Subject: Palletizing cell for small carton lines

We install packing lines in small food and household-goods plants. At the end of most of them, two people still stack heavy cartons by hand. We want a gantry palletizing robot cell to offer with our case packers, about 30 a year. It should be a middle-priced machine: dependable, and repairable with catalogue parts.

The cartons are 300 mm wide, up to 400 mm long and 300 mm high, and weigh up to 30 kg. They arrive singly, lengthwise, on a belt 1000 mm above the floor. While a load is being built we need four a minute. All cartons may lie the same way and small gaps do no harm, because the load is wrapped afterwards. A finished load is up to 1.3 m high with its pallet and weighs up to 850 kg. A fork truck takes it away from the side.

The pallets measure 1200 x 1000 mm, are 144 to 147 mm high and have 100 mm fork openings. The truck driver should be able to leave six empties at once, and the cell should then feed itself.

The machine, with the last stretch of infeed, must fit in 4 x 4 m under a clear height of 3.3 m. The floor is concrete and takes anchors. The halls are dry but full of cardboard dust. There is a three-phase 200 V supply of 10 kVA, and air at 0.5 MPa. We provide the control cabinet and the safety fence. After an emergency stop, or if power or air fails, nothing that is being held may fall.

The builder we have in mind is an ordinary machinery firm. It machines, welds, cuts and forms sheet, and paints, and it can buy castings, mouldings, extrusions, gears, heat treatment and the usual drive and automation parts.

**Design reasoning**

**What a 30 kg carton asks for**

I plan on accelerations of 2 m/s². A 30 kg carton going up then weighs 30 x (9.81 + 2) = 354 N. All cartons may lie the same way, so I need three straight axes and a gripper, but no turning head.

Suction from above would load the taped flaps and depend on a seal in cardboard dust. I clamp the sides instead. A 63 mm cylinder closes by pulling, and on its rod side 0.5 MPa gives 2803 mm² x 0.5 = 1400 N. Two faces then need a friction of only 354 / 2800 = 0.13, and rubber facings should give several times that. A separate regulator lets the force come down for soft cartons. The stroke of 250 opens the facings from 98 to 348 mm, which leaves 48 mm around a 300 mm carton.

The jaws are 8 mm stainless sheet, 260 wide. At the longer jaw's first screw row the stress is 1400 x 235 / 2581 mm³ = 127 MPa, against a yield strength of about 205. The blade springs 3 to 5 mm, which I accept because the cylinder follows.

**Reaching over the pallet**

A bridge on four columns would carry the head between two runways, but it needs two more columns and a second runway around the truck's aisle. I choose two columns with a beam between them and a cantilever arm under the beam. The beam rises and falls, the arm travels along it, and the head runs along the arm.

I estimate 123 kg for the beam, 57 kg for the arm and 28 kg for the head. With the carton, the overhang is about 0.9 kN m. The arm's rails are 290 mm apart, so its four size 25 blocks see up to roughly 1.9 kN at rest, against 26.5 kN. If one column takes the whole moment, the two lift blocks, 180 mm apart, each see 5 kN sideways against 38.7 kN. The lift rail lies against a machined shoulder for this reason.

The columns are 220 x 150 x 6 tube. Stress is trivial, at about 3.5 MPa against 235, and stiffness decides: one column taking all 0.9 kN m tilts by about 0.0003 rad at arm height, or 0.4 mm at the carton.

**A beam that must stay level**

One chain at mid-beam would be simplest. With the arm 850 mm off centre, 115 kg would then leave 960 N m of roll to blocks 180 mm apart, which is 5.3 kN of racking load. I use two chains, 1500 mm apart. Their sprockets turn against each other through four equal gears in the top beam, so a single motor keeps the beam level.

The moving mass is 238 kg with a carton. Without balance it would need 2335 N just to stand still. I put a steel bar of 180 x 100 x 580 mm, 82 kg, inside each column. The lift then needs (238 + 164) x 2 + 74 x 9.81 = 1530 N. A 2 kW servo with a 20:1 reducer gives 2350 N and 790 mm/s at a 20-tooth sprocket. Its 9 N m brake holds 9 x 20 / 0.0505 = 3560 N, against 726 N of imbalance.

The far chain carries about 2.2 kN with the arm beside it. The gears then pass about 1.8 kN: 1822 / (26 x 2.5 x 0.37) = 76 MPa at the tooth root. Their C45 teeth must be induction hardened against wear, which the list of pieces does not say yet, and a small lubricator feeds them.

The top beam is a box welded from plate. A bought tube would have to be cut open for the drive anyway, and separate plates can be lasered before the box is closed. The axle seats and the bearings' dowel holes are reamed in both walls after welding.

Toothed belts drive the other two axes. The traverse moves 115 kg, or 230 N at 2 m/s², and has 750 N. The reach moves 58 kg, or 116 N, and has 560 N. Both run at 1250 mm/s. Rubber buffers end all three travels, and each takes 57 J. Four share the lift's 402 x 0.79² / 2 = 125 J, two at each end of the traverse share 115 x 1.25² / 2 = 90 J, and one at each end of the reach takes 58 x 1.25² / 2 = 45 J.

**One pallet from under the others**

The pallet conveyor runs parallel to the arm, so magazine and stacking place lie in one line. Two roller chains slide on plastic strips, 531 mm above the floor at their top. A finished load puts 4170 N on each chain rail. Even as a single force in the middle of the 1420 mm span, that gives 60 MPa in the 40 x 120 x 3 tube. People go in past the fence to fetch loads, so the short drive chain is closed in: the motor plate reaches up behind it, a sheet guard goes on from below, and a lid lies 8 mm under the pallets.

In the magazine an air-driven table rises to take the stack off four pawls, which then open. It sinks to 95 mm above its rest, the pawls swing into the second pallet, and the table sinks on. The pawls' tops stand at 810 mm, so with 100 mm openings the held pallet's underside is at 710. The released pallet's top is at 675 to 678 and passes beneath. A 100 mm cylinder gives 3900 N for six pallets of 1500 N together. Sensors on the pawl cylinders must report "shut" before the table goes below 95 mm.

**Making thirty a year**

Thirty sets do not repay moulds or casting patterns. Frames are sawn tube and lasered plate, welded and painted. Carriages, saddle and head plates are milled 6061, because every kilogram of them is lifted and accelerated. Beam and arm are standard slotted extrusions, which take nuts wherever a switch or bracket is needed. Rails, chains, belts, cylinders, servos and carriers are catalogue parts. Rail blocks have wipers and pulley bearings are sealed, against the dust.

The three servos' leads run up the far column, and those for beam and arm go on through carriers of 80 mm radius. The head's hoses use a slimmer carrier of 50 mm radius. Sensors on beam, arm and head plug into two hubs, and all cables end in one junction box with sockets for the customer's cabinet.

**Putting it together and stopping it**

The pallet line is built on its own. The columns are bolted down, and each counterweight is lowered onto a bar through its column. The beam goes between its carriages and gets its belt drive, then the top beam goes on. With the beam resting on its buffers, the counterweight anchors stand under hatches, where the chains are pinned. Then come the arm with its head and belt, the cable carriers, the infeed and the leads. Later, the hatches give access to the gears, and the table and its cylinder lift out upwards.

An emergency stop brakes the motors, then removes their torque and applies the lift brake. The clamp and table valves close in their middle position and trap the air. A dump valve vents the supply.

**Against the brief**

Three changes that I call for, the clamps on the lift rails, the hardening of the gears and slots in the switch duct, are not yet in the model that follows, and they hold up the release.

- Carton size and 30 kg: met for cartons about 300 mm high. The longer jaw ends 40 mm above the base, and a 300 mm carton then clears the head plate by 45 mm. The hold on low cartons is to be tested, because the shorter jaw's facing then starts 100 mm above the base. It would miss cartons of 100 mm or less, so I ask the buyer how low they get.
- Belt at 1000 mm: met, with the drum's axis at 943, its radius of 55 and a 2 mm belt.
- Four a minute: to be tested. Moves made one after another take about 12 s, plus a slow approach at the infeed, against 15 s.
- Load 1.3 m high: met. Its top is at 1831 mm, and a carried carton's base reaches 1967 before the lift slows for its end.
- Load of 850 kg: met in the rails, at 60 MPa against 235, and in their supports. With the load at its stop, the cross tubes at the tail take 2880 N a side, 145 mm from the leg: 2880 x 145 / 7790 mm³ = 54 MPa. Shocks from the truck are to be tested.
- Truck access from the side: met for trucks up to about 1.18 m wide. With the load at its stop, one wider than 0.88 m would meet the near column's floor plate, and many are wider. The controller therefore first runs the load 150 mm back toward the magazine, which makes room for 0.88 + 2 x 0.15 = 1.18 m. A still wider truck would have to take the pallet off centre. That stays open, and I ask the buyer how wide the trucks are.
- Pallets of 144 to 147 mm, six at a time: met in height and lifting force. The air-driven table must stop within 13 mm of its 95 mm, which is to be tested. Higher pallets may not separate.
- Space: met, at 3.47 x 3.45 m and 2.99 m high.
- Supply: met, with about 4.6 kW of rated drives and 0.5 MPa. The drives' rated currents add up to 25.2 A, or 25.2 x 200 x 1.73 = 8.7 kVA against 10, and the planned accelerations stay below the rated forces.
- Nothing falls: met at the moment of an emergency stop or power failure. How long the trapped air holds a carton is to be tested. If the air alone fails, no pressure switch closes the valves, and the clamp would lose its grip. The clamp valve and the table valve therefore each have a non-return valve at the inlet, which keeps the air in their cylinders; both are to be tested with the air shut off.
- Dust: to be tested.
- Thirty a year: met by the processes chosen. Price: not costed.

I accept some weak spots, but not those for which I name a cure. The rows stand apart by at least the 11 mm of jaw and facing, and layers do not interlock. There is no separate catch if a lift chain breaks, so the fence must keep people out from under the beam. Some still go in to fetch loads or clear jams, so each carriage must get a spring-closed clamp on its lift rail that grips while the beam is stopped. This need is missed so far: the clamp's size and room have to be worked out from the far chain's 2.2 kN. The long switch duct's holes take up 0.8 mm of scatter, so a few ducts may need easing; to prevent that, the holes must become slots.

design.py (build123d, millimetres) builds the pieces and their assembly, and ends with product, the parts list, where each made piece names the folder of its shop programs. Its other words: bodies: what moves as one, the first standing still; joins: how the copies of a body hold; joints: a tree, each at 0 in the pose drawn; loops: pins that close a linkage; couples: gears, screws, belts and cables; cables: drawn only; order: each copy with the way it comes from, and how far; show: about six seconds of the product at work; stands: false if it is held, hung or bolted down; mounted: what a wall, door or bench holds; yearly: how many are made in a year; spec: the ratings, loads, sizes and flows of such a product; drives: what moves each axis; tools: tool points with their payload. Part 1 of 7:

FILE: design.py
"""Two-column gantry carton palletizer with pallet conveyor, pallet magazine and the end of its infeed."""
import math
from contextlib import contextmanager
from types import SimpleNamespace as Sizes

from build123d import *


# The origin lies on the floor midway between the columns; the arm points along +x.

# ---------------------------------------------------------------- portal
FLOOR_PLATE = Sizes(l=600, w=470, t=20, r=15)
ANCHORS = Sizes(dx=540, dy=200, d=22)  # for M20 floor anchors
FOOT = Sizes(l=470, w=340, t=20, r=15, dx=410, dy=280, vent=30)
COLUMN = Sizes(w=220, h=150, wall=6, y=1160, z=FLOOR_PLATE.t + FOOT.t, l=2795)
COLUMN_IN, COLUMN_OUT = COLUMN.y - COLUMN.h / 2, COLUMN.y + COLUMN.h / 2
GUSSET = Sizes(flare=70, h=220, t=12)
SKIRT = Sizes(l=226, t=4)
TIE_FLANGE = Sizes(l=130, w=90, t=12, r=10, dx=100, bore=25)
TIE = Sizes(d=60, wall=3, z=185, l=2 * (COLUMN_IN - GUSSET.t - TIE_FLANGE.t))
CAP_LUG = Sizes(w=50, t=15, pitch=80)
NUT_BAR = Sizes(l=190, w=30, t=15)
TOP_BEAM = Sizes(l=2650, w=COLUMN.w, h=150, t=6, side=8, end=4, z=COLUMN.z + COLUMN.l)
TOP_INSIDE = TOP_BEAM.w / 2 - TOP_BEAM.side
TOP_MID = TOP_BEAM.z + TOP_BEAM.h / 2
CHAIN_SLOT = Sizes(w=30, long=130, short=60)
HATCH = Sizes(l=600, w=200, t=2, lap=20, r=10, ys=(-950, 0, 950))
RAIL_PAD = Sizes(w=70, h=12, l=1890, z=1860, shoulder=(6, 3))  # z: its middle and the rail's; the rail lies against the shoulder
STOP_BLOCK = Sizes(w=25, h=40, l=120, dx=48, sink=10)
BUFFER = Sizes(d=40, h=32, m=8, stud=15)  # takes 57 J in 16 of travel
BUFFER_BAR = Sizes(l=110, h=40, t=20, notch=(32, 24), dx=50, buffers=76, out=23, zs=(2135, 2435))  # straddles the rail behind the carriage
# With the cross beam down on its buffers, each counterweight's anchor stands through the top beam's floor, under a hatch, where the chain is pinned to it.
PARKING_Z = 2165  # a 12 mm bar through the column then holds the counterweight
SIGHT_HOLE_Z = 1130  # plugged, in the front of the near column

# ---------------------------------------------------------------- lift drive, inside the top beam and the columns
CHAIN_10B = Sizes(p=15.875, roller=10.16, inner=9.65, over=13.28, pin=5.08, wide=19.6, h=14.73, plate=1.6, tooth=9.1)  # ISO 606
CHAIN_12B = Sizes(p=19.05, roller=12.07, inner=11.68, over=15.62, pin=5.72, wide=22.7, h=16.13, plate=1.8, tooth=11.1)  # ISO 606
LIFT_SPROCKET = Sizes(chain=CHAIN_10B, n=20, hub=57, l=30)
SMALL_SPROCKET = Sizes(chain=CHAIN_10B, n=15, hub=57, l=30)
PALLET_SPROCKET = Sizes(chain=CHAIN_12B, n=17, hub=57, l=30)
for wheel in (LIFT_SPROCKET, SMALL_SPROCKET, PALLET_SPROCKET):
    wheel.r = wheel.chain.p / 2 / math.sin(math.pi / wheel.n)
    wheel.key = (wheel.l - wheel.chain.tooth) / 2
FALL_Y, FALL_TOP = 750, TOP_BEAM.z + 55
FALL_IDLER = Sizes(y=FALL_Y - SMALL_SPROCKET.r, z=2896)
WEIGHT_IDLER = Sizes(y=COLUMN.y - SMALL_SPROCKET.r, z=2927)  # its strand passes 17 above the one on the fall idler
GEAR = Sizes(m=2.5, n=34, w=26, backlash=0.15, hub=50, hub_l=14, bore=41.98, lip=38, x=-92)  # bore: 42 N7
GEAR_STEP = GEAR.m * GEAR.n
LIFT_SHAFT = Sizes(d=25, y=1.5 * GEAR_STEP, z=2917, shoulder=96, journal=20.01, tail=160, tail_key=-133)  # journal: 20 k5
KEY_8 = Sizes(w=8, h=7, l=28, sunk=4, top=15.8)  # DIN 6885, on a 25 shaft
LONG_KEY = Sizes(**{**vars(KEY_8), "l": 45})
KEY_6 = Sizes(w=6, h=6, l=45, sunk=3.5, top=12.8)  # DIN 6885, on a 20 shaft
BEARING = Sizes(bore=20, d=42, w=12, ring=27, seal=27.6)  # 6004
BEARING_CUP = Sizes(d=50, spigot=49.7, l=14, flange=72, t=6, pcd=61, relief=36, room=2, seat=12.4)
LUBRICATOR = Sizes(d=45, l=80, neck=8, m=10, nozzle=8, reach=31, z=2945)
AXLE = Sizes(d=20, l=219, tip=118, seat=20.02, slot=20.2)
AXLE_CAP = Sizes(d=55, t=6)
IDLER = Sizes(w=24, hub=47, hub_w=16)
SPACER = Sizes(d=25, wall=2, play=0.4)
STUB = Sizes(spigot=7, gear_seat=GEAR.w - 0.2, pulley_seat=IDLER.w - 0.2, gear_collar=TOP_INSIDE + GEAR.x, pulley_collar=19)
RETAINER = Sizes(d=26, t=3)
WEIGHT = Sizes(w=180, h=100, l=580, z=1040, dx=130, dy=50)
WEIGHT_GUIDE = Sizes(t=15, play=1.5, r=12, bore=40, seam=16)
LARGE_WASHER = Sizes(bore=8.4, d=24, t=2)  # ISO 7093
CHAIN_ANCHOR = Sizes(stud=45, w=20, t=13.2, h=35, pin=27, deep=15)
WEIGHT_ANCHOR = Sizes(**{**vars(CHAIN_ANCHOR), "stud": 70})

# ---------------------------------------------------------------- ball rails: rail width, height, holes; block top, width, length, holes
RAIL_30 = Sizes(w=28, h=26, waist=20.5, pitch=80, screw=8, hole=9, head=14, sink=12, top=45, gap=6, bw=60, bl=97.4, steel=70, bx=40, by=40, deep=12, l=1800)
RAIL_25 = Sizes(w=23, h=22, waist=16.6, pitch=60, screw=6, hole=7, head=11, sink=9, top=40, gap=5.5, bw=48, bl=84, steel=58, bx=35, by=35, deep=8, l=2030)
RAIL_20 = Sizes(w=20, h=17.5, waist=14.6, pitch=60, screw=5, hole=6, head=9.5, sink=8.5, top=30, gap=4.6, bw=44, bl=74, steel=50.8, bx=36, by=32, deep=6, l=1600)

# ---------------------------------------------------------------- cross beam
SLOT = Sizes(module=40, mouth=8, lip=4.5, wide=18, side=9, deep=13, floor=10, core=6.8, corner=4, thread=24)  # 40 series, slot 8
SLOT_BAR = Sizes(w=12, h=6)
TAPPED_STRIP = Sizes(w=16, h=8, short=140)  # behind the thin wall of a tube
SLOT_NUT = Sizes(l=22, w=13.5, t=6.4, edge=4, neck=7.8, rib=1.2)
BEAM = Sizes(w=40, h=120, l=2160, x=145, z=2405, cap=4)
CAP_PEG = Sizes(l=10, tight=SLOT.core + 0.04, free=SLOT.core - 0.5, flats=2)  # in the profile's cores
BEAM_TOP, BEAM_LOW, BEAM_FACE = BEAM.z + BEAM.h / 2, BEAM.z - BEAM.h / 2, BEAM.x + BEAM.w / 2
BEAM_GAP = 2 * BEAM.x - BEAM.w
BACKING_STRIP = Sizes(w=25, h=10)  # milled on the welded tube, the strips set the gap between the profiles
BACKING = Sizes(w=BEAM_GAP - 2 * BACKING_STRIP.h, h=100, wall=4, l=1320, pitch=360)
FASCIA = Sizes(h=84, t=5, z=BEAM.z + SLOT.module / 2)
CARRIAGE = Sizes(w=COLUMN.w, t=20, low=1910, short=2270, top=2475, blocks=(2195, 2375), y=COLUMN_IN - RAIL_PAD.h - RAIL_30.top, jacks=140)
CARRIAGE_TAIL = Sizes(w=70, low=2120, r=10)  # carries the near side's lower block
CHEEK = Sizes(l=238, h=100, t=15, pitch=35, slots=(88, 213), sink=8.5, play=0.1, lead_in=1)
DRIVE_PLATE = Sizes(w=110, t=10, dy=80, y=940, z=FASCIA.z - CHEEK.h / 2, slot=20, jack=22)  # the idler's plate slides 6.7 each way; 3 stretch the belt to 1100 N
HANGER = Sizes(w=80, t=15, dy=44)
FLAG = Sizes(l=145, h=78, t=3, y=1030, z=2300, at=24, dy=24)
SWITCH_CAM = Sizes(l=80, t=12, x=87, dy=20, screws=80, switch=30, gap=2)

# ---------------------------------------------------------------- belt drives and servos
BELT = Sizes(p=10, back=1, land=1, tooth=2.5, tip=3.5, root=5.3)  # T10
PULLEY = Sizes(n=25, flange=86, lip=1.5, play=2, hub=44, hub_l=10, bore=20, groove=2.8, mouth=6.6, floor=4.2)
PULLEY_R = PULLEY.n * BELT.p / 2 / math.pi
TRAVERSE_BELT = Sizes(w=32, c=2 * DRIVE_PLATE.y, z=2334, clamp=56, dx=60, dy=44)
BELT_CLAMP = Sizes(l=80, t=7, block=25, feet=30, sink=12)
ANGLE_DRIVE = Sizes(cube=90, dx=74, pilot=60, shaft=65, key=-34, stage=70, neck=80, flange=92, motor=80, encoder=28, reach=90, traverse=120, nose=66.8, brake=0)
PILOT_SEAT = ANGLE_DRIVE.pilot + 0.1
LIFT_DRIVE = Sizes(motor=130, t=12, dx=104, pilot=80, stage=115, neck=95, flange=110, stator=120, brake=40, encoder=30, sleeve=45, nose=45)
DOWEL = Sizes(d=6, l=20, tight=5.98, free=6.02, spots=((-55, -28), (55, 28)))  # two locate the lift reducer in line with its shaft's bearing
CUP_DOWEL = Sizes(d=4, l=14, tight=3.98, free=4.02)  # two locate each bearing cup
PLUG = Sizes(d=20, l=36, out=18)

# ---------------------------------------------------------------- arm and head
ARM = Sizes(w=120, h=120, l=1610, x=-205, y=500, z=2200)
ARM_TOP, ARM_LOW, ARM_MID = ARM.z + ARM.h / 2, ARM.z - ARM.h / 2, ARM.x + ARM.l / 2
SADDLE = Sizes(rear=-260, front=180, w=246, t=20, r=10, dy=180, sink=7, buffers=132, top=BEAM_LOW - RAIL_25.top, xs=(-150, -120, 120, 150))
RISER = Sizes(l=340, t=SADDLE.top - SADDLE.t - ARM_TOP, r=5)
END_BLOCK = Sizes(l=120, below=45, above=90, drop=30, room=(100, 62), roof=46, r=12, window=(40, 12), notch=12, grip=40, slot=8, sink=10, seat=4, way=28)
TIP_COVER = Sizes(w=84, h=88, t=2, r=6, z=26, dx=64, dy=68)
REACH_BELT = Sizes(w=32, c=ARM.l + END_BLOCK.l, z=ARM.z - END_BLOCK.drop, clamp=56, dx=50, dy=46)
REACH_CLAMP = Sizes(l=214, t=7.5, ears=60, relief=90, tongue=34, r=4, groove=38, teeth=21)  # holds each end of the belt by ten teeth
REACH_BUFFER = Sizes(y=108, z=2128)  # behind the arm, under the clamp cylinder
REACH_STOP = Sizes(w=60, h=40, l=70, inset=12, dx=36, screws=2137, grip=45)
BUFFER_LUG = Sizes(t=20, h=40, l=48, x=1382)
HEAD = Sizes(w=144, t=25, r=6, edge=15, top=ARM_LOW - RAIL_20.top, out=113, clamp=3, sink=18.5, jaw=(53, 100))
HEAD_PLATE = Sizes(ends=(-102, HEAD.out), blocks=(-65, 71), side=(-65, 3, 71))  # outward from the jaw's face
JAW_SLIDE = Sizes(ends=(2, 141), blocks=(39, 114), side=(39, 76, 114))
JAW = Sizes(w=260, t=8, r=15, shoulder=80, fixed=1272, moving=1168, long=305, short=250)
JAW_PAD = Sizes(l=250, h=130, t=3, edge=5)
CLAMP = Sizes(y=130, z=2190, front=1075, t=10, flange=12, h=80, edge=6)  # the cylinder lies behind the arm
CLAMP_RIB = Sizes(l=220, w=86, tip=12, t=6)
CYLINDER_63 = Sizes(bore=63, stroke=250, e=75, l=371, cap=40.5, tg=56.5, screw=8, collar=45, nose=27, rod=20, wh=37, kk=16, am=32, port=16.66)  # ISO 15552
CYLINDER_100 = Sizes(bore=100, stroke=230, e=112, l=368, cap=48, tg=89, screw=10, collar=55, nose=38, rod=25, wh=51, kk=20, am=40, port=20.96)  # ISO 15552
BARREL_FLUTE = Sizes(w=4, deep=4, inset=8)
PISTON_SENSOR = Sizes(l=236, w=5.2, h=12, sunk=4.5)
ELBOW = Sizes(thread=8, h=15, l=24, d=15)

# ---------------------------------------------------------------- cable carriers and electrics
WIDE_CARRIER = Sizes(w=75, h=30, r=80, band=22, plate=3.5, run=20, end=40, links=7, dx=54, screw=6)
SLIM_CARRIER = Sizes(w=48, h=20, r=50, band=12, plate=3.5, run=11, end=40, links=7, dx=34, screw=4)
CARRIER_X = -218
TROUGH = Sizes(t=2, r=2, lip=15)
LIFT_LOOP = Sizes(y=1092, z=2540, fixed=1950, moving=2385, low=1890, l=830, screws=(2000, 2300, 2600))
TRAVERSE_LOOP = Sizes(y=-345, z=2312, fixed=-145, moving=350, start=-150, l=740, screws=(-120, 220, 560))
CARRIER_HANGER = Sizes(t=12, dx=50, way=32, head_room=16, r=6)
REACH_LOOP = Sizes(x=1125, y=200, z=2225, fixed=515)
CARRIER_PLATE = Sizes(w=50, t=5, dx=26, edge=12)
CARRIER_BRACKET = Sizes(l=90, foot=68, w=36, t=5, r=5, at=44, dy=24)
SWITCH = Sizes(l=50, w=25, t=10, dx=30, grip=5)
LIFT_SWITCH = Sizes(y=1150, zs=(1205, 2605))
REACH_SWITCH_XS = (-90, 1285)
HUB = Sizes(l=90, w=30, t=20, dx=74, ports=(-24, -8, 8, 24), stub=8, trunk=14, beam_y=760, arm_x=620)
VALVE = Sizes(l=170, w=35, t=22, body=68, dx=30, ports=27, stub=10, sink=5, arm_x=300, check=22)  # check: the non-return valve on a holding valve's inlet
STOP_BOX = Sizes(w=70, h=100, t=55, z=1590, dx=50, dy=80, grip=25, head=40, button=22, up=18, down=-26)
STOP_DUCT = Sizes(w=30, h=30, wall=2, z=262, l=1276)
SWITCH_DUCT = Sizes(w=30, h=20, wall=2, z=760, l=2220, y=1200, hole=5.8)  # hole: ISO 273 coarse, for M5 screws that stand far apart
MOTOR_DUCT = Sizes(w=60, h=40, wall=2, z=800, l=1750, x=60)
CARRIER_DUCT = Sizes(w=60, h=40, wall=2, z=800, l=800, x=-50)
DUCT_END = 200
JUNCTION = Sizes(w=200, h=300, t=110, wall=2, z=550, dx=160, dy=260, entry=(170, 30), strip=50, partition=80, shelf=46)
LID_SOCKETS = Sizes(y=-35, w=43, l=120, h=29, encoders=(-64, 0, 64), encoder_y=90, d=26)
AIR_UNIT = Sizes(w=60, h=50, t=50, x=20, z=850, dx=44, bowl=38)
DUMP_VALVE = Sizes(w=50, h=80, t=AIR_UNIT.t, dy=60, coil=30, silencer=22)
DUMP_X = AIR_UNIT.x - (AIR_UNIT.w + DUMP_VALVE.w) / 2
REGULATOR = Sizes(h=40, t=35, z=1050, knob=30, out=75)
EARTH = Sizes(pad=30, t=12, ring=12, lug=2, barrel=6, l=22, column=750, leg=200, beam=(900, 690), arm=440)
LEAD_HOLE = Sizes(d=16, clear=20, switch=9, hoses=20, stop=300)

# ---------------------------------------------------------------- pallet conveyor
LINE = Sizes(y=-215, half=645, tail=290, inner=1720, outer=2870, low=60, deck=385)
POST = Sizes(w=70, h=50, wall=3, l=1397, plugs=(890, 1150, 1410))
LINE_WIDTH = 2 * LINE.half - POST.h
MEMBER = Sizes(w=50, h=70, wall=3, xs=(LINE.inner, 2680, 2880), low=100)
SHORT_MEMBER = Sizes(w=MEMBER.w, h=40, wall=3)
SQUARE = Sizes(w=50, h=50, wall=3)
SIDE_BEAM = Sizes(w=50, h=100, wall=4, z=440, l=LINE.outer - LINE.inner - POST.w)
SIDE_RAIL = Sizes(w=50, h=80, wall=3, z=495, x=163)
RAIL_SPIGOT = Sizes(t=12, h=65, l=50, at=30, dy=44)
LEG_FLANGE = Sizes(l=120, t=8, r=6)
STOP_BAR_X, CAP_T = 215, 3
LEG_PLUG_T = 10
HOLE_PLUG = Sizes(d=13, head=17, t=2)
VALVE_PAD = Sizes(t=10, y=190)
FOOT_PAD = Sizes(w=125, t=10, r=8, anchor=42, stud=100)
CHAIN_RAIL = Sizes(w=40, h=120, wall=3, y=500, x=275, l=2440)
WEAR_STRIP = Sizes(w=30, h=10, screws=range(60, CHAIN_RAIL.l, 290))
RAIL_SLEEVE = Sizes(d=14, wall=2)
RETURN_STRIP = Sizes(w=25, h=22, screws=(200, 1220, 2240))
HEAD_SHAFT = Sizes(d=25, l=1070, x=2785, z=471.5, bearing=440, drive=385)
PALLET_LINKS, DRIVE_LINKS = 288, 42
TAIL_X = HEAD_SHAFT.x - (PALLET_LINKS - PALLET_SPROCKET.n) / 2 * CHAIN_12B.p
GEAR_MOTOR_Z = HEAD_SHAFT.z - (DRIVE_LINKS - SMALL_SPROCKET.n) / 2 * CHAIN_10B.p
TAKE_UP = Sizes(nose=25, l=228, h=64, t=12, r=8, xs=(110, 180), dy=30, travel=(-4, 30), jack=235)  # the travel exceeds a pitch, so a worn chain loses two links
HEAD_GUARD = Sizes(ends=(2615, 2835), low=400, top=515, t=3, r=8, way=62, x=2660, z=452, dx=50, dy=20)
JACK_BLOCK = Sizes(w=16, h=30, l=20)
PILLOW = Sizes(h=36.5, l=140, w=38, dx=105, hole=13, foot=15, hub=69, body=27, ring=33.7, ends=(-14.3, 19.7))  # UCP205
STOOL = Sizes(w=40, h=50, x=2655, l=250)
MOTOR_PLATE = Sizes(low=175, t=10, y=335, dx=100, pilot=80, slide=12)
MOTOR_COVER = Sizes(w=380, t=2, r=6, ys=(-165, -55, 55, 165))
CHAIN_GUARD = Sizes(w=132, depth=57, low=185, top=519, t=2, gap=1, way=31, pillar=16, pillars=(330, 360), lid=140, lip=36, dx=100, screws=503)  # round the drive chain
COVER_BAR = Sizes(w=25, h=10)
GEAR_MOTOR = Sizes(flange=138, gear=130, d=150, l=340, shaft=58)
PHOTOCELL = Sizes(l=55, h=65, t=28, x=205, z=655, dy=48, ys=(-180, 110))
CELL_BRACKET = Sizes(w=30, foot=45, h=105, t=3, r=3)

# ---------------------------------------------------------------- magazine
MAGAZINE = Sizes(x=(LINE.inner + LINE.outer) / 2, half=(LINE.outer - LINE.inner) / 2, rails=(985, 1425))
GUIDE = Sizes(w=200, t=5, r=6, low=720, knee=1500, flare=145, angle=17, y=450, side=505, back=605)  # set for a 1000 x 1200 pallet, with 5 of play a side
GUIDE_ROD = Sizes(d=20, l=150, up=50)
GUIDE_PAD = Sizes(l=70, w=40, t=8, r=4, dx=50, dy=22)
ROD_BLOCK = Sizes(w=40, h=45, l=44, bore=20.5, dx=22)
LOW_GUIDE = Sizes(w=150, h=310, t=6, r=8, corner=40, foot=65, x=460, y=GUIDE.back, dx=90)
LOW_FLARE = Sizes(l=70, angle=20)  # leads in a pallet that lies up to 28 aside
SENSOR_TAB = Sizes(l=85, h=65, t=4, hole=12, at=65)
PAWL_SHAFT = Sizes(d=20, l=1410, z=765, pin=6, clear=25)
POST_SLEEVE = Sizes(d=16, wall=2)
FLANGE_UNIT = Sizes(l=113, w=60, dx=90, hole=12, t=12, hub=25.5, ring=28.2, ends=(2.3, 33.3))  # UCFL204
PAWL = Sizes(boss=40, t=20, reach=100, rise=45, flat=40, under=((-97, 38), (-70, 33)), y=320, swing=36)
LEVER = Sizes(l=50, t=15, end=24, y=37)
PAWL_HANGER = Sizes(inside=55, outside=85, below=45, t=8, r=12, y=10, valve=(-35, 105), sensor=(-40, -12))
BUSH = Sizes(bore=20.06, d=23, tight=0.08, l=16.5, flange=30, t=1.5)
PAWL_CYLINDER = Sizes(bore=40, stroke=32, e=54, eye=15, boss=22, back=22, l=80, rod=16, pins=142, y=60)
PAWL_SENSOR = Sizes(l=50, y=15)
PIVOT = Sizes(d=10, l=16, thread=13, head=16, post=25)  # ISO 7379
BEARER = Sizes(w=50, h=60, wall=3, y=100)
BEARER_PAD = Sizes(w=35, h=MEMBER.h - BEARER.h, dx=100)
CYLINDER_PLATE = Sizes(l=140, w=400, t=12, z=LINE.deck, rods=320)
BALL_BUSH = Sizes(bore=25, d=40, l=59, flange=62, t=8, pcd=51)  # LMF25
TABLE = Sizes(l=940, w=800, top=524, t=3, access=22, xs=(-445, -120, 120, 445), middle=160)
SPINE = Sizes(w=100, t=12)
ROD_BOSS = Sizes(d=40, l=30, below=12)
TABLE_ROD_L = 295
HAND_OVER = 95

# ---------------------------------------------------------------- end of the carton infeed
INFEED = Sizes(x=640, w=570, y=650, l=1400, low=800, h=250, t=4, r=10, legs=(50, 1100), leg_l=800, ties=(250, 795), sensor=(150, 228))
DRUM = Sizes(d=110, l=530, shaft=25, z=943, end=61, slot=20, motor=90, core=30, flats=20, flats_l=8)  # the belt passes 4 from the end plate
DRUM_BRACKET = Sizes(w=60, below=35, above=20, t=6, r=4, play=0.2)
FLAT_BELT = Sizes(w=500, t=2)
BED = Sizes(l=1130, t=3, r=3, lip=40)
CARTON_GUIDE = Sizes(w=25, h=70, l=650, z=1145, posts=(850, 1300), lane=320, stud=160)  # set for a carton 300 wide
GUIDE_POST = Sizes(w=30, h=10, l=200, z=1005, screws=(12, 34))

# Each limit switch is covered 55 to 100 before its end, and the axis then creeps. With the clamp open, the reach ends that much sooner;
# beside the far column, the controller keeps the head outside x = 400; the ranges are given one by one
LIFT_RANGE, TRAVERSE_RANGE, REACH_RANGE = (-1150, 300), (-1350, 350), (-1200, 0)

# ---------------------------------------------------------------- ISO metric fasteners
# On drives and moving links they go in with medium thread locker.
PITCH = {4: 0.7, 5: 0.8, 6: 1, 8: 1.25, 10: 1.5, 12: 1.75, 16: 2}
TAP_DRILL = {4: 3.3, 5: 4.2, 6: 5, 8: 6.8, 10: 8.5, 12: 10.2, 16: 14}
CLEAR = {4: 4.5, 5: 5.5, 6: 6.6, 8: 9, 10: 11, 12: 13.5, 16: 17.5}
CAP_HEAD = {4: 7, 5: 8.5, 6: 10, 8: 13, 10: 16}
HEX_KEY = {4: 3, 5: 4, 6: 5, 8: 6, 10: 8}
SMALL_KEY = {5: 3, 6: 4, 8: 5}
BUTTON_HEAD = {5: (9.5, 2.75), 6: (10.5, 3.3), 8: (14, 4.4)}
FLATS = {4: 7, 5: 8, 6: 10, 8: 13, 10: 16, 12: 18, 16: 24, 20: 30}
HEX_HEAD = {5: 3.5, 8: 5.3, 10: 6.4, 12: 7.5, 16: 10}
NUT_H = {4: 3.2, 6: 5.2, 8: 6.8, 10: 8.4, 12: 10.8, 16: 14.8}
WASHER = {6: (6.4, 12, 1.6), 8: (8.4, 16, 1.6), 10: (10.5, 20, 2), 16: (17, 30, 3)}
LEAD_IN = 0.5

X, Y, Z = Vector(1, 0, 0), Vector(0, 1, 0), Vector(0, 0, 1)
ON = (Align.CENTER, Align.CENTER, Align.MIN)
UNDER = (Align.CENTER, Align.CENTER, Align.MAX)


# ================================================================ patterns and features
def at(x=0, y=0, z=0, up=Z, along=None):
    """A place whose z points `up` and whose x points `along`."""
    return Plane((x, y, z), x_dir=along or (Y if abs(up.X) == 1 else X), z_dir=up).location


def grid(dx, dy, x=0, y=0):
    """The corners of a rectangle about (x, y); a pair if one side is 0."""
    return sorted({(x + i * dx / 2, y + j * dy / 2) for i in (-1, 1) for j in (-1, 1)})


def ring(d, count, start=90):
    return [(d / 2 * math.cos(a), d / 2 * math.sin(a)) for a in (math.radians(start + 360 * k / count) for k in range(count))]


def rail_stations(rail):
    count = int((rail.l - rail.head) // rail.pitch) + 1
    return [(k - (count - 1) / 2) * rail.pitch for k in range(count)]


def duct_stations(duct):
    return [DUCT_END, duct.l / 2, duct.l - DUCT_END]


FOOT_BOLTS = grid(FOOT.dx, FOOT.dy) + grid(FOOT.dx, 0) + grid(0, FOOT.dy)
CAP_BOLTS = [(k * CAP_LUG.pitch, 0) for k in (-1, 0, 1)]
CAP_YS = [COLUMN.y + s * (COLUMN.h + CAP_LUG.w) / 2 for s in (-1, 1)]
STOP_AT = (RAIL_PAD.l - STOP_BLOCK.w) / 2
WEIGHT_SCREWS = [(s * WEIGHT.dx / 2, s * WEIGHT.dy / 2) for s in (-1, 1)]  # on either side of the parking bar
CUP_DOWELS = grid(BEARING_CUP.pcd, 0)
HATCH_SCREWS = grid(HATCH.w - HATCH.lap, HATCH.l - HATCH.lap) + grid(HATCH.w - HATCH.lap, 0)
BACKING_SCREWS = [(k * BACKING.pitch, s * SLOT.module / 2) for k in (-1, 0, 1) for s in (-1, 1)]
CARRIAGE_SCREWS = [p for z in CARRIAGE.blocks for p in grid(RAIL_30.by, RAIL_30.bx, y=z - FASCIA.z)]
BUFFER_BAR_SCREWS = [p for z in BUFFER_BAR.zs for p in grid(BUFFER_BAR.dx, 0, y=z - FASCIA.z)]
CHEEK_SLOT_SCREWS = [(x, s * SLOT.module / 2) for x in CHEEK.slots for s in (-1, 1)]
CHEEK_END_SCREWS = [(CARRIAGE.t / 2, k * CHEEK.pitch) for k in (-1, 0, 1)]
DRIVE_PLATE_SCREWS = grid(CARRIAGE.w + CHEEK.t, DRIVE_PLATE.dy)
HANGER_SCREWS = grid(2 * BEAM.x, HANGER.dy)
JACK_AT = -(CHEEK.h + DRIVE_PLATE.t) / 2
SADDLE_SCREWS = [p for x, y in grid(2 * BEAM.x, SADDLE.dy) for p in grid(RAIL_25.by, RAIL_25.bx, x, y)]
ARM_SCREWS = [(x, s * SLOT.module) for x in SADDLE.xs for s in (-1, 1)]
ARM_CORES = [(k * SLOT.module, SLOT.module) for k in (-1, 0, 1)]
ARM_SIDE_CORES = grid(2 * SLOT.module, 0)
REACH_STOP_X = REACH_STOP.inset + (REACH_STOP.w - END_BLOCK.l) / 2
TRAVERSE_END_Z = TRAVERSE_LOOP.z - WIDE_CARRIER.r
HANGER_Y = TRAVERSE_LOOP.moving + WIDE_CARRIER.end + CARRIER_HANGER.t / 2 - ARM.y
BELT_BACK = round(PULLEY_R + BELT.back, 1)
CLAMP_BLOCK_H = TRAVERSE_BELT.z + TRAVERSE_BELT.clamp / 2 - SADDLE.top
for plate in (HEAD_PLATE, JAW_SLIDE):
    plate.screws = [p for x in plate.blocks for s in (-1, 1) for p in grid(RAIL_20.bx, RAIL_20.by, x, s * SLOT.module)]
JAW_SCREWS = [(x, s * SLOT.module) for x in HEAD.jaw for s in (-1, 1)]
ROD_FLANGE_X = CLAMP.front - CYLINDER_63.wh - CYLINDER_63.kk / 2 - CLAMP.flange
BRACKET_FACE, BRACKET_LOW = HEAD.w / 2 + CLAMP.t, HEAD.top - HEAD.t - CLAMP.z
# The plates of the two welded clamp brackets: corners from the cylinder's front face or from the web, and from its axis
CYLINDER_WEB = [(-20, 40), (-20, -46), (45, -46), (110, BRACKET_LOW), (313, BRACKET_LOW), (313, -10), (165, 40)]
ROD_WEB = [(-65, 25), (-65, BRACKET_LOW), (69, BRACKET_LOW), (69, -80), (33, -50), (-25, -50), (-25, 25)]
ROD_FLANGE = [(0, 25), (0, BRACKET_LOW), (36, BRACKET_LOW), (70, -20), (70, 25)]
CAM_SCREWS = grid(0, SWITCH_CAM.dy, SWITCH_CAM.x, SWITCH_CAM.screws)
TAKE_UP_BOLTS = [(x, s * TAKE_UP.dy / 2) for x in TAKE_UP.xs for s in (-1, 1)]
HEAD_GUARD_BOLTS = grid(HEAD_GUARD.dx, HEAD_GUARD.dy)
CYLINDER_PLATE_SCREWS = grid(BEARER_PAD.dx, 2 * BEARER.y)
LIFT_TROUGH_Y = LIFT_LOOP.y + WIDE_CARRIER.r + WIDE_CARRIER.h / 2
LEVER_PIN = Vector(LEVER.l, 0).rotate(Axis.Z, PAWL.swing / 2)
PAWL_PIVOT = LEVER_PIN + Y * PAWL_CYLINDER.pins
INFEED_IN = INFEED.w / 2 - INFEED.t

# Folded pieces: the corners of one skin, seen along the bends; the metal lies to the left.
FIXED_JAW_FOLD = [(HEAD.out, 0), (0, 0), (0, -JAW.long)]
MOVING_JAW_FOLD = [(HEAD.out, 0), (0, 0), (0, -JAW.short)]
LIFT_TROUGH_BACK, TRAVERSE_TROUGH_TOP = COLUMN.y - LIFT_TROUGH_Y - TROUGH.t, TRAVERSE_LOOP.z + WIDE_CARRIER.r - WIDE_CARRIER.h / 2 - BEAM.z + SLOT.module
LIFT_TROUGH_FOLD = [(0, TROUGH.lip), (0, LIFT_TROUGH_BACK), ((WIDE_CARRIER.w - COLUMN.w) / 2 - CARRIER_X, LIFT_TROUGH_BACK)]
TRAVERSE_TROUGH_FOLD = [(0, -TROUGH.lip), (0, TRAVERSE_TROUGH_TOP), (CARRIER_X + BEAM_FACE - WIDE_CARRIER.w / 2, TRAVERSE_TROUGH_TOP)]
CARRIER_BRACKET_FOLD = [(0, CARRIER_BRACKET.foot), (0, 0), (CARRIER_BRACKET.l, 0)]
CELL_BRACKET_FOLD = [(0, CELL_BRACKET.h), (0, 0), (CELL_BRACKET.foot, 0)]
LOW_KNEE = LOW_GUIDE.h - LOW_FLARE.l
LOW_GUIDE_FOLD = [(LOW_FLARE.l * math.sin(math.radians(LOW_FLARE.angle)), LOW_KNEE + LOW_FLARE.l * math.cos(math.radians(LOW_FLARE.angle))), (0, LOW_KNEE), (0, 0), (LOW_GUIDE.foot, 0)]
GUIDE_FOLD = [(GUIDE.flare * math.sin(math.radians(GUIDE.angle)), GUIDE.flare * math.cos(math.radians(GUIDE.angle))), (0, 0), (0, GUIDE.low - GUIDE.knee)]
BED_FOLD = [(INFEED_IN, -BED.lip), (INFEED_IN, 0), (-INFEED_IN, 0), (-INFEED_IN, -BED.lip)]


def holes(face, points, d, depth):
    with Locations([face * Pos(x, y) for x, y in points]):
        Cylinder(d / 2, depth, align=UNDER, mode=Mode.SUBTRACT)


def tapped(face, points, m, depth):
    """Blind threads, drilled three pitches deeper."""
    holes(face, points, m, depth)
    holes(face, points, TAP_DRILL[m], depth + 3 * PITCH[m])


def counterbored(face, points, m, sink, depth):
    holes(face, points, CLEAR[m], depth)
    holes(face, points, math.ceil(CAP_HEAD[m] + 1), sink)


def countersunk(face, points, m, depth):
    with Locations([face * Pos(x, y) for x, y in points]):
        CounterSinkHole(CLEAR[m] / 2, 1.12 * m, depth, 90)


def seats(face, points, d, depth):
    """Bores for a fit, with a lead-in."""
    holes(face, points, d, depth)
    with Locations([face * Pos(x, y) for x, y in points]):
        Cone(d / 2, d / 2 + LEAD_IN, LEAD_IN, align=UNDER, mode=Mode.SUBTRACT)


def chamfered_bar(d, z0, z1):
    disc(d, z0, z1)
    chamfer(edges().filter_by(GeomType.CIRCLE), LEAD_IN)


def disc(d, z0, z1, mode=Mode.ADD, place=Location()):
    with Locations(place * Pos(0, 0, z0)):
        Cylinder(d / 2, z1 - z0, align=ON, mode=mode)


def slab(x0, x1, y0, y1, z0, z1, mode=Mode.ADD):
    with Locations(((x0 + x1) / 2, (y0 + y1) / 2, (z0 + z1) / 2)):
        Box(abs(x1 - x0), abs(y1 - y0), abs(z1 - z0), mode=mode)


def keyseat(key, d, z):
    """A closed keyway on the +x side of a shaft along z."""
    with BuildSketch(Plane(at(d / 2 - key.sunk, 0, z, X, Z)), mode=Mode.PRIVATE) as seat:
        SlotOverall(key.l, key.w)
    extrude(seat.sketch, key.sunk, dir=X, mode=Mode.SUBTRACT)


def keyed_bore(key, d, z0, z1):
    disc(d, z0, z1, Mode.SUBTRACT)
    slab(0, key.top, -key.w / 2, key.w / 2, z0, z1, Mode.SUBTRACT)


def box_section(tube):
    with BuildSketch(mode=Mode.PRIVATE) as section:
        RectangleRounded(tube.w, tube.h, 2 * tube.wall)
        RectangleRounded(tube.w - 2 * tube.wall, tube.h - 2 * tube.wall, tube.wall, mode=Mode.SUBTRACT)
    return section.sketch


def pipe_section(tube):
    with BuildSketch(mode=Mode.PRIVATE) as section:
        Circle(tube.d / 2)
        Circle(tube.d / 2 - tube.wall, mode=Mode.SUBTRACT)
    return section.sketch


def folded_section(corners, t, r):
    """The section of a sheet of thickness t, folded with the inside radius r."""
    points = [Vector(p) for p in corners]
    ways = [(b - a).normalized() for a, b in zip(points, points[1:])]
    with BuildSketch(mode=Mode.PRIVATE) as section:
        with BuildLine():
            for depth in (0, t):
                here = points[0] + Z.cross(ways[0]) * depth
                for corner, a, b in zip(points[1:], ways, ways[1:]):
                    centre = corner - a * (r + t) * math.tan(math.radians(a.get_angle(b)) / 2) + Z.cross(a) * (r + t)
                    start, end = [centre - Z.cross(way) * (r + t - depth) for way in (a, b)]
                    Line(here, start)
                    TangentArc(start, end, tangent=a)
                    here = end
                Line(here, points[-1] + Z.cross(ways[-1]) * depth)
            for k in (0, -1):
                Line(points[k], points[k] + Z.cross(ways[k]) * t)
        make_face()
    return section.sketch


def profile_loops(profile):
    """Outline and voids of a slotted profile as corners (x, y, radius), and the middles of its cores."""
    s, outline, voids, cores = SLOT, [], [], set()
    groove = [(s.mouth / 2, 0), (s.mouth / 2, s.lip), (s.wide / 2, s.lip), (s.wide / 2, s.side), (s.floor / 2, s.deep)]
    for turn, (side, across) in enumerate([(profile.w, profile.h), (profile.h, profile.w)] * 2):
        def corner(u, depth, r=0):
            p = Vector(u, depth - across / 2).rotate(Axis.Z, 90 * turn)
            return round(p.X, 3), round(p.Y, 3), r
        middles = [(k + 0.5) * s.module - side / 2 for k in range(side // s.module)]
        outline.append(corner(-side / 2, 0, s.corner))
        for u in middles:
            outline += [corner(u - a, d) for a, d in groove] + [corner(u + a, d) for a, d in groove[::-1]]
            cores.add(corner(u, s.module / 2)[:2])
        cell = [(8, 3), (8, 10), (13, 16), (13, 24)] + ([(8, 30), (8, 37)] if across == s.module else [])
        if across > s.module or turn < 2:
            for u in middles[1:]:
                voids.append([corner(u - s.module / 2 + a, d, 1) for a, d in cell] + [corner(u - s.module / 2 - a, d, 1) for a, d in cell[::-1]])
    if profile.w > s.module:
        half = profile.w / 2 - 27
        voids.append([(-half, -half, 4), (half, -half, 4), (half, half, 4), (-half, half, 4)])
    return outline, voids, sorted(cores)


def profile_section(profile):
    outline, voids, cores = profile_loops(profile)
    with BuildSketch(mode=Mode.PRIVATE) as section:
        for loop in [outline, *voids]:
            with BuildSketch(mode=Mode.PRIVATE) as shape:
                Polygon(*[p[:2] for p in loop], align=None)
                round_ones = [p[:2] for p in loop if p[2]]
                fillet([v for v in shape.vertices() if (round(v.X, 3), round(v.Y, 3)) in round_ones], loop[0][2])
            add(shape.sketch, mode=Mode.ADD if loop is outline else Mode.SUBTRACT)
        with Locations(cores):
            Circle(SLOT.core / 2, mode=Mode.SUBTRACT)
    return section.sketch


def gear_section():
    """Involute teeth, 20 degrees; a tooth points along +x."""
    pitch = GEAR_STEP / 2
    base, tip, root = pitch * math.cos(math.radians(20)), pitch + GEAR.m, pitch - 1.25 * GEAR.m
    involute = lambda r: math.tan(math.acos(base / r)) - math.acos(base / r)
    half = lambda r: math.degrees((math.pi * GEAR.m / 2 - GEAR.backlash) / GEAR_STEP + involute(pitch) - involute(r))
    low, step = pitch - 0.8 * GEAR.m, 360 / GEAR.n
    flank = [(root, half(low) + 1.3), (root + 0.4, half(low) + 0.45), (low, half(low)), (pitch, half(pitch)), (tip, half(tip))]
    with BuildSketch(mode=Mode.PRIVATE) as section:
        arcs = []
        for k in range(GEAR.n):
            rise, fall, after = [[Vector(r, 0).rotate(Axis.Z, n * step + s * a) for r, a in flank] for n, s in ((k, -1), (k, 1), (k + 1, -1))]
            arcs += [Edge.make_three_point_arc(*p) for p in (rise[:3], rise[2:], fall[2:], fall[:3])]
            arcs += [Edge.make_three_point_arc(rise[4], Vector(tip, 0).rotate(Axis.Z, k * step), fall[4]), Edge.make_line(fall[0], after[0])]
        add(Face(Wire(arcs)))
    return section.sketch


def chain_pins(pitch, wheels, phase=None):
    """Pins of a chain that runs over wheels (x, y, r); r is negative where it turns clockwise, and 0 at both ends.
    phase: (wheel, angle) at which a pin lies; without it one lies at the start."""
    tangents = []
    for (x0, y0, r0), (x1, y1, r1) in zip(wheels, wheels[1:]):
        a = math.atan2(y1 - y0, x1 - x0) - math.asin((r1 - r0) / math.hypot(x1 - x0, y1 - y0))
        right = Vector(math.sin(a), -math.cos(a))
        tangents.append((Vector(x0, y0) + right * r0, Vector(x1, y1) + right * r1, a))
    legs, ahead = [], 0
    for k, (start, end, a) in enumerate(tangents, 1):
        legs.append(((end - start).length / pitch, start, (end - start).normalized() * pitch, 0))
        if k < len(tangents):
            x, y, r = wheels[k]
            step, sense, spoke = 2 * math.asin(pitch / 2 / r), math.copysign(1, r), end - Vector(x, y)
            if phase and phase[0] == k:
                ahead = (sum(leg[0] for leg in legs) + (sense * (math.radians(phase[1]) - math.atan2(spoke.Y, spoke.X))) % math.tau / abs(step)) % 1
            legs.append(((sense * (tangents[k][2] - a)) % math.tau / abs(step), Vector(x, y), spoke, math.degrees(step)))
    pins = []
    for count, origin, arm, step in legs:
        while ahead < count - 1e-6:
            pins.append(origin + (arm.rotate(Axis.Z, ahead * step) if step else arm * ahead))
            ahead += 1
        ahead -= count
    return pins


def loop_pins(wheel, links, angle):
    """An endless chain round two like sprockets: one at the origin with a pin at this angle, and one along -x."""
    c = (links - wheel.n) / 2 * wheel.chain.p
    pins = chain_pins(wheel.chain.p, [(-c / 2, -wheel.r, 0), (0, 0, wheel.r), (-c, 0, wheel.r), (-c / 2, -wheel.r, 0)], (1, angle))
    return pins + pins[:1]


def gap_angle(pins, x, y, r):
    """How far a sprocket at (x, y) is turned so that a pin lies in its first gap."""
    pin = min(pins, key=lambda p: abs((p - Vector(x, y)).length - r))
    return math.degrees(math.atan2(pin.Y - y, pin.X - x))


# A lift chain rises from the cross beam, turns in to its sprocket, and comes back over the column to the counterweight.
LIFT_PINS = chain_pins(CHAIN_10B.p, [(y - LIFT_SHAFT.y, z - LIFT_SHAFT.z, r) for y, z, r in (
    (FALL_Y, FALL_TOP, 0), (FALL_IDLER.y, FALL_IDLER.z, SMALL_SPROCKET.r), (LIFT_SHAFT.y, LIFT_SHAFT.z, -LIFT_SPROCKET.r),
    (WEIGHT_IDLER.y, WEIGHT_IDLER.z, -SMALL_SPROCKET.r), (COLUMN.y, FALL_TOP, 0))], (2, 180))
PALLET_PINS, DRIVE_PINS = loop_pins(PALLET_SPROCKET, PALLET_LINKS, 0), loop_pins(SMALL_SPROCKET, DRIVE_LINKS, -90)

# ================================================================ the list of pieces
STEEL, SHAFT_STEEL, GROUND_BAR, WEAR_STEEL = "mild steel S235", "steel C45", "hardened shaft steel", "wear steel 450 HB"
ALUMINIUM, EXTRUSION, STAINLESS, ACETAL, RUBBER = "aluminium 6061-T6", "aluminium 6063-T6", "stainless steel 304", "acetal (POM)", "rubber NBR"
WHITE, LIGHT_GREY, GREY, BLACK, BLUE, SKY_BLUE = "#eef1ea paint", "#8f978a paint", "#7d877a paint", "black paint", "#2b45b0 plastic", "#4f86c0 paint"
ANODISED, ZINC, BLACKENED, BRIGHT = "anodised aluminium", "zinc steel", "blackened steel", "ground steel"
PIECES = {}


def made(name, material, finish, **more):
    PIECES[name] = {"folder": name.lower().replace(" ", "_").replace("-", "_"), "material": material, "finish": finish, **more}


def bought(name, sold_as, material, finish, grams, **more):
    PIECES[name] = {"bought": sold_as, "material": material, "finish": finish, "grams": grams, **more}


def threads(face, points, m, depth, male=False, pitch=None):
    return [{"male": male, "d": m, "pitch": pitch or PITCH[m], "from": (face * Pos(x, y)).position, "to": (face * Pos(x, y, -depth)).position} for x, y in points]


# ================================================================ portal
made("Floor plate", STEEL, WHITE)
def make_floor_plate():
    with BuildPart() as plate:
        with BuildSketch():
            RectangleRounded(FLOOR_PLATE.l, FLOOR_PLATE.w, FLOOR_PLATE.r)
        extrude(amount=FLOOR_PLATE.t)
        holes(at(z=FLOOR_PLATE.t), FOOT_BOLTS, 16, FLOOR_PLATE.t)
        holes(at(z=FLOOR_PLATE.t), grid(ANCHORS.dx, ANCHORS.dy), ANCHORS.d, FLOOR_PLATE.t)
    return plate.part


made("Foot flange", STEEL, WHITE)
def make_foot_flange():
    with BuildPart() as flange:
        with BuildSketch():
            RectangleRounded(FOOT.l, FOOT.w, FOOT.r)
            Circle(FOOT.vent / 2, mode=Mode.SUBTRACT)
        extrude(amount=FOOT.t)
        holes(at(z=FOOT.t), FOOT_BOLTS, CLEAR[16], FOOT.t)
    return flange.part


# Faces of a column, on which y is the height above the floor.
OUTER_FACE = at(0, COLUMN.h / 2, -COLUMN.z, Y, -X)
ARM_FACE, REAR_FACE = at(COLUMN.w / 2, -COLUMN.y, -COLUMN.z, X), at(-COLUMN.w / 2, 0, -COLUMN.z, -X, -Y)


def column_body():
    extrude(box_section(COLUMN), COLUMN.l)
    holes(at(COLUMN.w / 2, 0, PARKING_Z - COLUMN.z, X), [(0, 0)], HOLE_PLUG.d, COLUMN.w)


made("Near column", STEEL, WHITE)
def make_near_column():
    with BuildPart() as column:
        column_body()
        holes(REAR_FACE, [(0, SIGHT_HOLE_Z)], HOLE_PLUG.d, COLUMN.wall)
        for face in (OUTER_FACE, ARM_FACE * Pos(COLUMN.y)):
            holes(face, [(0, LEAD_HOLE.stop)], LEAD_HOLE.d, COLUMN.wall)
        holes(OUTER_FACE, grid(STOP_BOX.dx, STOP_BOX.dy, y=STOP_BOX.z), 4, COLUMN.wall)
        holes(OUTER_FACE, [(0, STOP_DUCT.z + s) for s in duct_stations(STOP_DUCT)], 5, COLUMN.wall)
    return column.part


made("Far column", STEEL, WHITE)
def make_far_column():
    with BuildPart() as column:
        column_body()
        holes(OUTER_FACE, grid(JUNCTION.dx, JUNCTION.dy, y=JUNCTION.z), 5, COLUMN.wall)
        holes(OUTER_FACE, [(-duct.x, duct.z + s) for duct in (MOTOR_DUCT, CARRIER_DUCT) for s in duct_stations(duct)], 5, COLUMN.wall)
        holes(ARM_FACE, [(SWITCH_DUCT.y, SWITCH_DUCT.z + s) for s in duct_stations(SWITCH_DUCT)], 5, COLUMN.wall)
        holes(ARM_FACE, [p for z in LIFT_SWITCH.zs for p in grid(0, SWITCH.dx, LIFT_SWITCH.y, z)], 4, COLUMN.wall)
        holes(REAR_FACE, [(0, z) for z in LIFT_LOOP.screws], 5, COLUMN.wall)
        holes(REAR_FACE, grid(AIR_UNIT.dx, 0, AIR_UNIT.x, AIR_UNIT.z) + grid(0, DUMP_VALVE.dy, DUMP_X, AIR_UNIT.z) + grid(AIR_UNIT.dx, 0, y=REGULATOR.z), 5, COLUMN.wall)
    return column.part


made("Foot gusset", STEEL, WHITE)
def make_foot_gusset():
    top, foot = COLUMN.w / 2, COLUMN.w / 2 + GUSSET.flare
    with BuildPart() as gusset:
        with BuildSketch():
            Polygon((-foot, 0), (foot, 0), (top + SKIRT.t, GUSSET.h), (-top - SKIRT.t, GUSSET.h), align=None)
        extrude(amount=GUSSET.t)
        holes(at(0, TIE.z - COLUMN.z, GUSSET.t), grid(TIE_FLANGE.dx, 0), 10, GUSSET.t)
    return gusset.part


made("Outer gusset", STEEL, WHITE)
def make_outer_gusset():
    top, foot = COLUMN.w / 2, COLUMN.w / 2 + GUSSET.flare
    with BuildPart() as gusset:
        with BuildSketch():
            Polygon((-foot, 0), (foot, 0), (top + SKIRT.t, GUSSET.h), (-top - SKIRT.t, GUSSET.h), align=None)
        extrude(amount=COLUMN.wall)
    return gusset.part


made("Foot skirt", STEEL, WHITE)
def make_foot_skirt():
    with BuildPart() as skirt:
        with BuildSketch():
            Rectangle(COLUMN.h, SKIRT.l)
        extrude(amount=SKIRT.t)
    return skirt.part


made("Tie tube", STEEL, WHITE)
def make_tie_tube():
    with BuildPart() as tube:
        extrude(pipe_section(TIE), TIE.l)
    return tube.part


made("Tie flange", STEEL, WHITE)
def make_tie_flange():
    with BuildPart() as flange:
        with BuildSketch():
            RectangleRounded(TIE_FLANGE.l, TIE_FLANGE.w, TIE_FLANGE.r)
            Circle(TIE_FLANGE.bore / 2, mode=Mode.SUBTRACT)
        extrude(amount=TIE_FLANGE.t)
        holes(at(z=TIE_FLANGE.t), grid(TIE_FLANGE.dx, 0), CLEAR[10], TIE_FLANGE.t)
    return flange.part


made("Cap lug", STEEL, WHITE)
def make_cap_lug():
    with BuildPart() as lug:
        Box(COLUMN.w, CAP_LUG.w, CAP_LUG.t, align=ON)
        holes(at(z=CAP_LUG.t), CAP_BOLTS, CLEAR[12], CAP_LUG.t)
    return lug.part


made("Nut bar", STEEL, WHITE)
def make_nut_bar():
    with BuildPart() as bar:
        Box(NUT_BAR.l, NUT_BAR.w, NUT_BAR.t, align=ON)
        holes(at(z=NUT_BAR.t), CAP_BOLTS, 12, NUT_BAR.t)
    return bar.part


made("Rail pad", STEEL, WHITE)
def make_rail_pad():
    with BuildPart() as pad:
        Box(RAIL_PAD.w, RAIL_PAD.h, RAIL_PAD.l)
        slab(RAIL_30.w / 2, RAIL_30.w / 2 + RAIL_PAD.shoulder[0], 0, -RAIL_PAD.h / 2 - RAIL_PAD.shoulder[1], -RAIL_30.l / 2, RAIL_30.l / 2)
        holes(at(y=-RAIL_PAD.h / 2, up=-Y), [(0, s) for s in rail_stations(RAIL_30)] + grid(STOP_BLOCK.dx, 2 * STOP_AT), 8, RAIL_PAD.h)
    return pad.part


made("Stop block", STEEL, WHITE)
def make_stop_block():
    with BuildPart() as block:
        Box(STOP_BLOCK.w, STOP_BLOCK.h, STOP_BLOCK.l)
        counterbored(at(y=STOP_BLOCK.h / 2, up=Y), grid(0, STOP_BLOCK.dx), 8, STOP_BLOCK.sink, STOP_BLOCK.h)
    return block.part


made("Top beam floor", STEEL, WHITE)
def make_top_beam_floor():
    with BuildPart() as floor:
        with BuildSketch():
            Rectangle(TOP_BEAM.l, TOP_BEAM.w)
            for y, length in ((FALL_Y, CHAIN_SLOT.long), (COLUMN.y, CHAIN_SLOT.short)):
                with Locations(grid(2 * y, 0)):
                    SlotOverall(length, CHAIN_SLOT.w, mode=Mode.SUBTRACT)
        extrude(amount=TOP_BEAM.t)
        holes(at(z=TOP_BEAM.t), [(s * y, x) for s in (-1, 1) for y in CAP_YS for x, _ in CAP_BOLTS], CLEAR[12], TOP_BEAM.t)
    return floor.part


made("Top beam roof", STEEL, WHITE)
def make_top_beam_roof():
    with BuildPart() as roof:
        with BuildSketch():
            Rectangle(TOP_BEAM.l, TOP_BEAM.w)
            with Locations([(y, 0) for y in HATCH.ys]):
                RectangleRounded(HATCH.l - 2 * HATCH.lap, HATCH.w - 2 * HATCH.lap, HATCH.r, mode=Mode.SUBTRACT)
        extrude(amount=TOP_BEAM.t)
        holes(at(z=TOP_BEAM.t), [(y + v, u) for y in HATCH.ys for u, v in HATCH_SCREWS], 5, TOP_BEAM.t)
    return roof.part


SIDE_FACE = at(0, -TOP_MID, TOP_BEAM.side)
AXLE_SEATS = [(s * idler.y, idler.z) for s in (-1, 1) for idler in (FALL_IDLER, WEIGHT_IDLER)]

made("Top beam front", STEEL, WHITE)

def make_top_beam_front():
    with BuildPart() as side:
        Box(TOP_BEAM.l, TOP_BEAM.h - 2 * TOP_BEAM.t, TOP_BEAM.side, align=ON)
        seats(SIDE_FACE, AXLE_SEATS, AXLE.seat, TOP_BEAM.side)
        for y in (-LIFT_SHAFT.y, LIFT_SHAFT.y):
            holes(SIDE_FACE, [(y, LIFT_SHAFT.z)], BEARING_CUP.d, TOP_BEAM.side)
            holes(SIDE_FACE * Pos(y, LIFT_SHAFT.z), ring(BEARING_CUP.pcd, 3), 5, TOP_BEAM.side)
            holes(SIDE_FACE * Pos(y, LIFT_SHAFT.z), CUP_DOWELS, CUP_DOWEL.tight, TOP_BEAM.side)
    return side.part


made("Top beam back", STEEL, WHITE)
def make_top_beam_back():
    with BuildPart() as side:
        Box(TOP_BEAM.l, TOP_BEAM.h - 2 * TOP_BEAM.t, TOP_BEAM.side, align=ON)
        seats(SIDE_FACE, AXLE_SEATS + grid(GEAR_STEP, 0, y=LIFT_SHAFT.z), AXLE.seat, TOP_BEAM.side)
        holes(SIDE_FACE, [(LIFT_SHAFT.y, LIFT_SHAFT.z)], BEARING_CUP.d, TOP_BEAM.side)
        holes(SIDE_FACE * Pos(LIFT_SHAFT.y, LIFT_SHAFT.z), ring(BEARING_CUP.pcd, 3), 5, TOP_BEAM.side)
        holes(SIDE_FACE * Pos(LIFT_SHAFT.y, LIFT_SHAFT.z), CUP_DOWELS, CUP_DOWEL.tight, TOP_BEAM.side)
        holes(SIDE_FACE, [(-LIFT_SHAFT.y, LIFT_SHAFT.z)], LIFT_DRIVE.pilot + 2, TOP_BEAM.side)
        holes(SIDE_FACE * Pos(-LIFT_SHAFT.y, LIFT_SHAFT.z), DOWEL.spots, DOWEL.tight, TOP_BEAM.side)
        holes(SIDE_FACE, [(0, LUBRICATOR.z)], LUBRICATOR.m, TOP_BEAM.side)
        holes(SIDE_FACE, grid(LIFT_DRIVE.dx, LIFT_DRIVE.dx, -LIFT_SHAFT.y, LIFT_SHAFT.z), 8, TOP_BEAM.side)
    return side.part


made("Top beam end", STEEL, WHITE)
def make_top_beam_end():
    with BuildPart() as end:
        Box(TOP_BEAM.w, TOP_BEAM.h, TOP_BEAM.end, align=ON)
    return end.part


made("Hatch", STEEL, WHITE)
def make_hatch():
    with BuildPart() as hatch:
        with BuildSketch():
            RectangleRounded(HATCH.w, HATCH.l, HATCH.r)
        extrude(amount=HATCH.t)
        holes(at(z=HATCH.t), HATCH_SCREWS, CLEAR[5], HATCH.t)
    return hatch.part


made("Earth pad", STEEL, WHITE)
def make_earth_pad():
    """Its face is masked from the paint."""
    with BuildPart() as pad:
        Box(EARTH.pad, EARTH.pad, EARTH.t, align=ON)
        holes(at(z=EARTH.t), [(0, 0)], 6, EARTH.t)
    return pad.part


made("Lift trough", STEEL, GREY)
def make_lift_trough():
    """x runs out from the column's rear face."""
    c, middle = WIDE_CARRIER, LIFT_LOOP.low + LIFT_LOOP.l / 2
    with BuildPart() as trough:
        extrude(folded_section(LIFT_TROUGH_FOLD, TROUGH.t, TROUGH.r), LIFT_LOOP.l / 2, both=True)
        holes(at(TROUGH.t, up=X), [(0, z - middle) for z in LIFT_LOOP.screws], CLEAR[5], TROUGH.t)
        holes(at(-CARRIER_X - COLUMN.w / 2, LIFT_TROUGH_BACK, LIFT_LOOP.fixed - c.end / 2 - middle, -Y), grid(c.dx, 0), CLEAR[c.screw], TROUGH.t)
    return trough.part


def duct_holes(duct, d=CLEAR[5]):
    """Screw holes in a duct's back, and the driver's holes in its front."""
    stations = [(0, s) for s in duct_stations(duct)]
    holes(at(y=-duct.h / 2, up=-Y), stations, d, duct.wall)
    holes(at(0, duct.h / 2, 0, Y, -X), stations, CLEAR[10], duct.wall)


made("Stop duct", EXTRUSION, GREY)
def make_stop_duct():
    with BuildPart() as duct:
        extrude(box_section(STOP_DUCT), STOP_DUCT.l)
        duct_holes(STOP_DUCT)
        holes(at(y=-STOP_DUCT.h / 2, up=-Y), [(0, LEAD_HOLE.stop - STOP_DUCT.z)], LEAD_HOLE.clear, STOP_DUCT.wall)
    return duct.part


made("Switch duct", EXTRUSION, GREY)
def make_switch_duct():
    with BuildPart() as duct:
        extrude(box_section(SWITCH_DUCT), SWITCH_DUCT.l)
        duct_holes(SWITCH_DUCT, SWITCH_DUCT.hole)
        holes(at(SWITCH_DUCT.w / 2, up=X), [(0, z - SWITCH.l - SWITCH_DUCT.z) for z in LIFT_SWITCH.zs], LEAD_HOLE.switch, SWITCH_DUCT.wall)
    return duct.part


made("Motor duct", EXTRUSION, WHITE)
def make_motor_duct():
    with BuildPart() as duct:
        extrude(box_section(MOTOR_DUCT), MOTOR_DUCT.l)
        duct_holes(MOTOR_DUCT)
    return duct.part


made("Carrier duct", EXTRUSION, WHITE)
def make_carrier_duct():
    with BuildPart() as duct:
        extrude(box_section(CARRIER_DUCT), CARRIER_DUCT.l)
        duct_holes(CARRIER_DUCT)
    return duct.part


# ================================================================ lift drive
LIFT_KEYS = (LIFT_SPROCKET.key, GEAR.x + GEAR.w)

made("Motor shaft", SHAFT_STEEL, BRIGHT)
def make_motor_shaft():
    with BuildPart() as shaft:
        disc(LIFT_SHAFT.d, -LIFT_SHAFT.tail, LIFT_SHAFT.shoulder)
        disc(LIFT_SHAFT.journal, LIFT_SHAFT.shoulder, LIFT_SHAFT.shoulder + BEARING.w)
        rims = shaft.edges().filter_by(GeomType.CIRCLE).sort_by(Axis.Z)
        chamfer([rims[0], rims[-1]], LEAD_IN)
        for z in LIFT_KEYS:
            keyseat(KEY_8, LIFT_SHAFT.d, z)
        keyseat(LONG_KEY, LIFT_SHAFT.d, LIFT_SHAFT.tail_key)
    return shaft.part


made("Counter shaft", SHAFT_STEEL, BRIGHT)
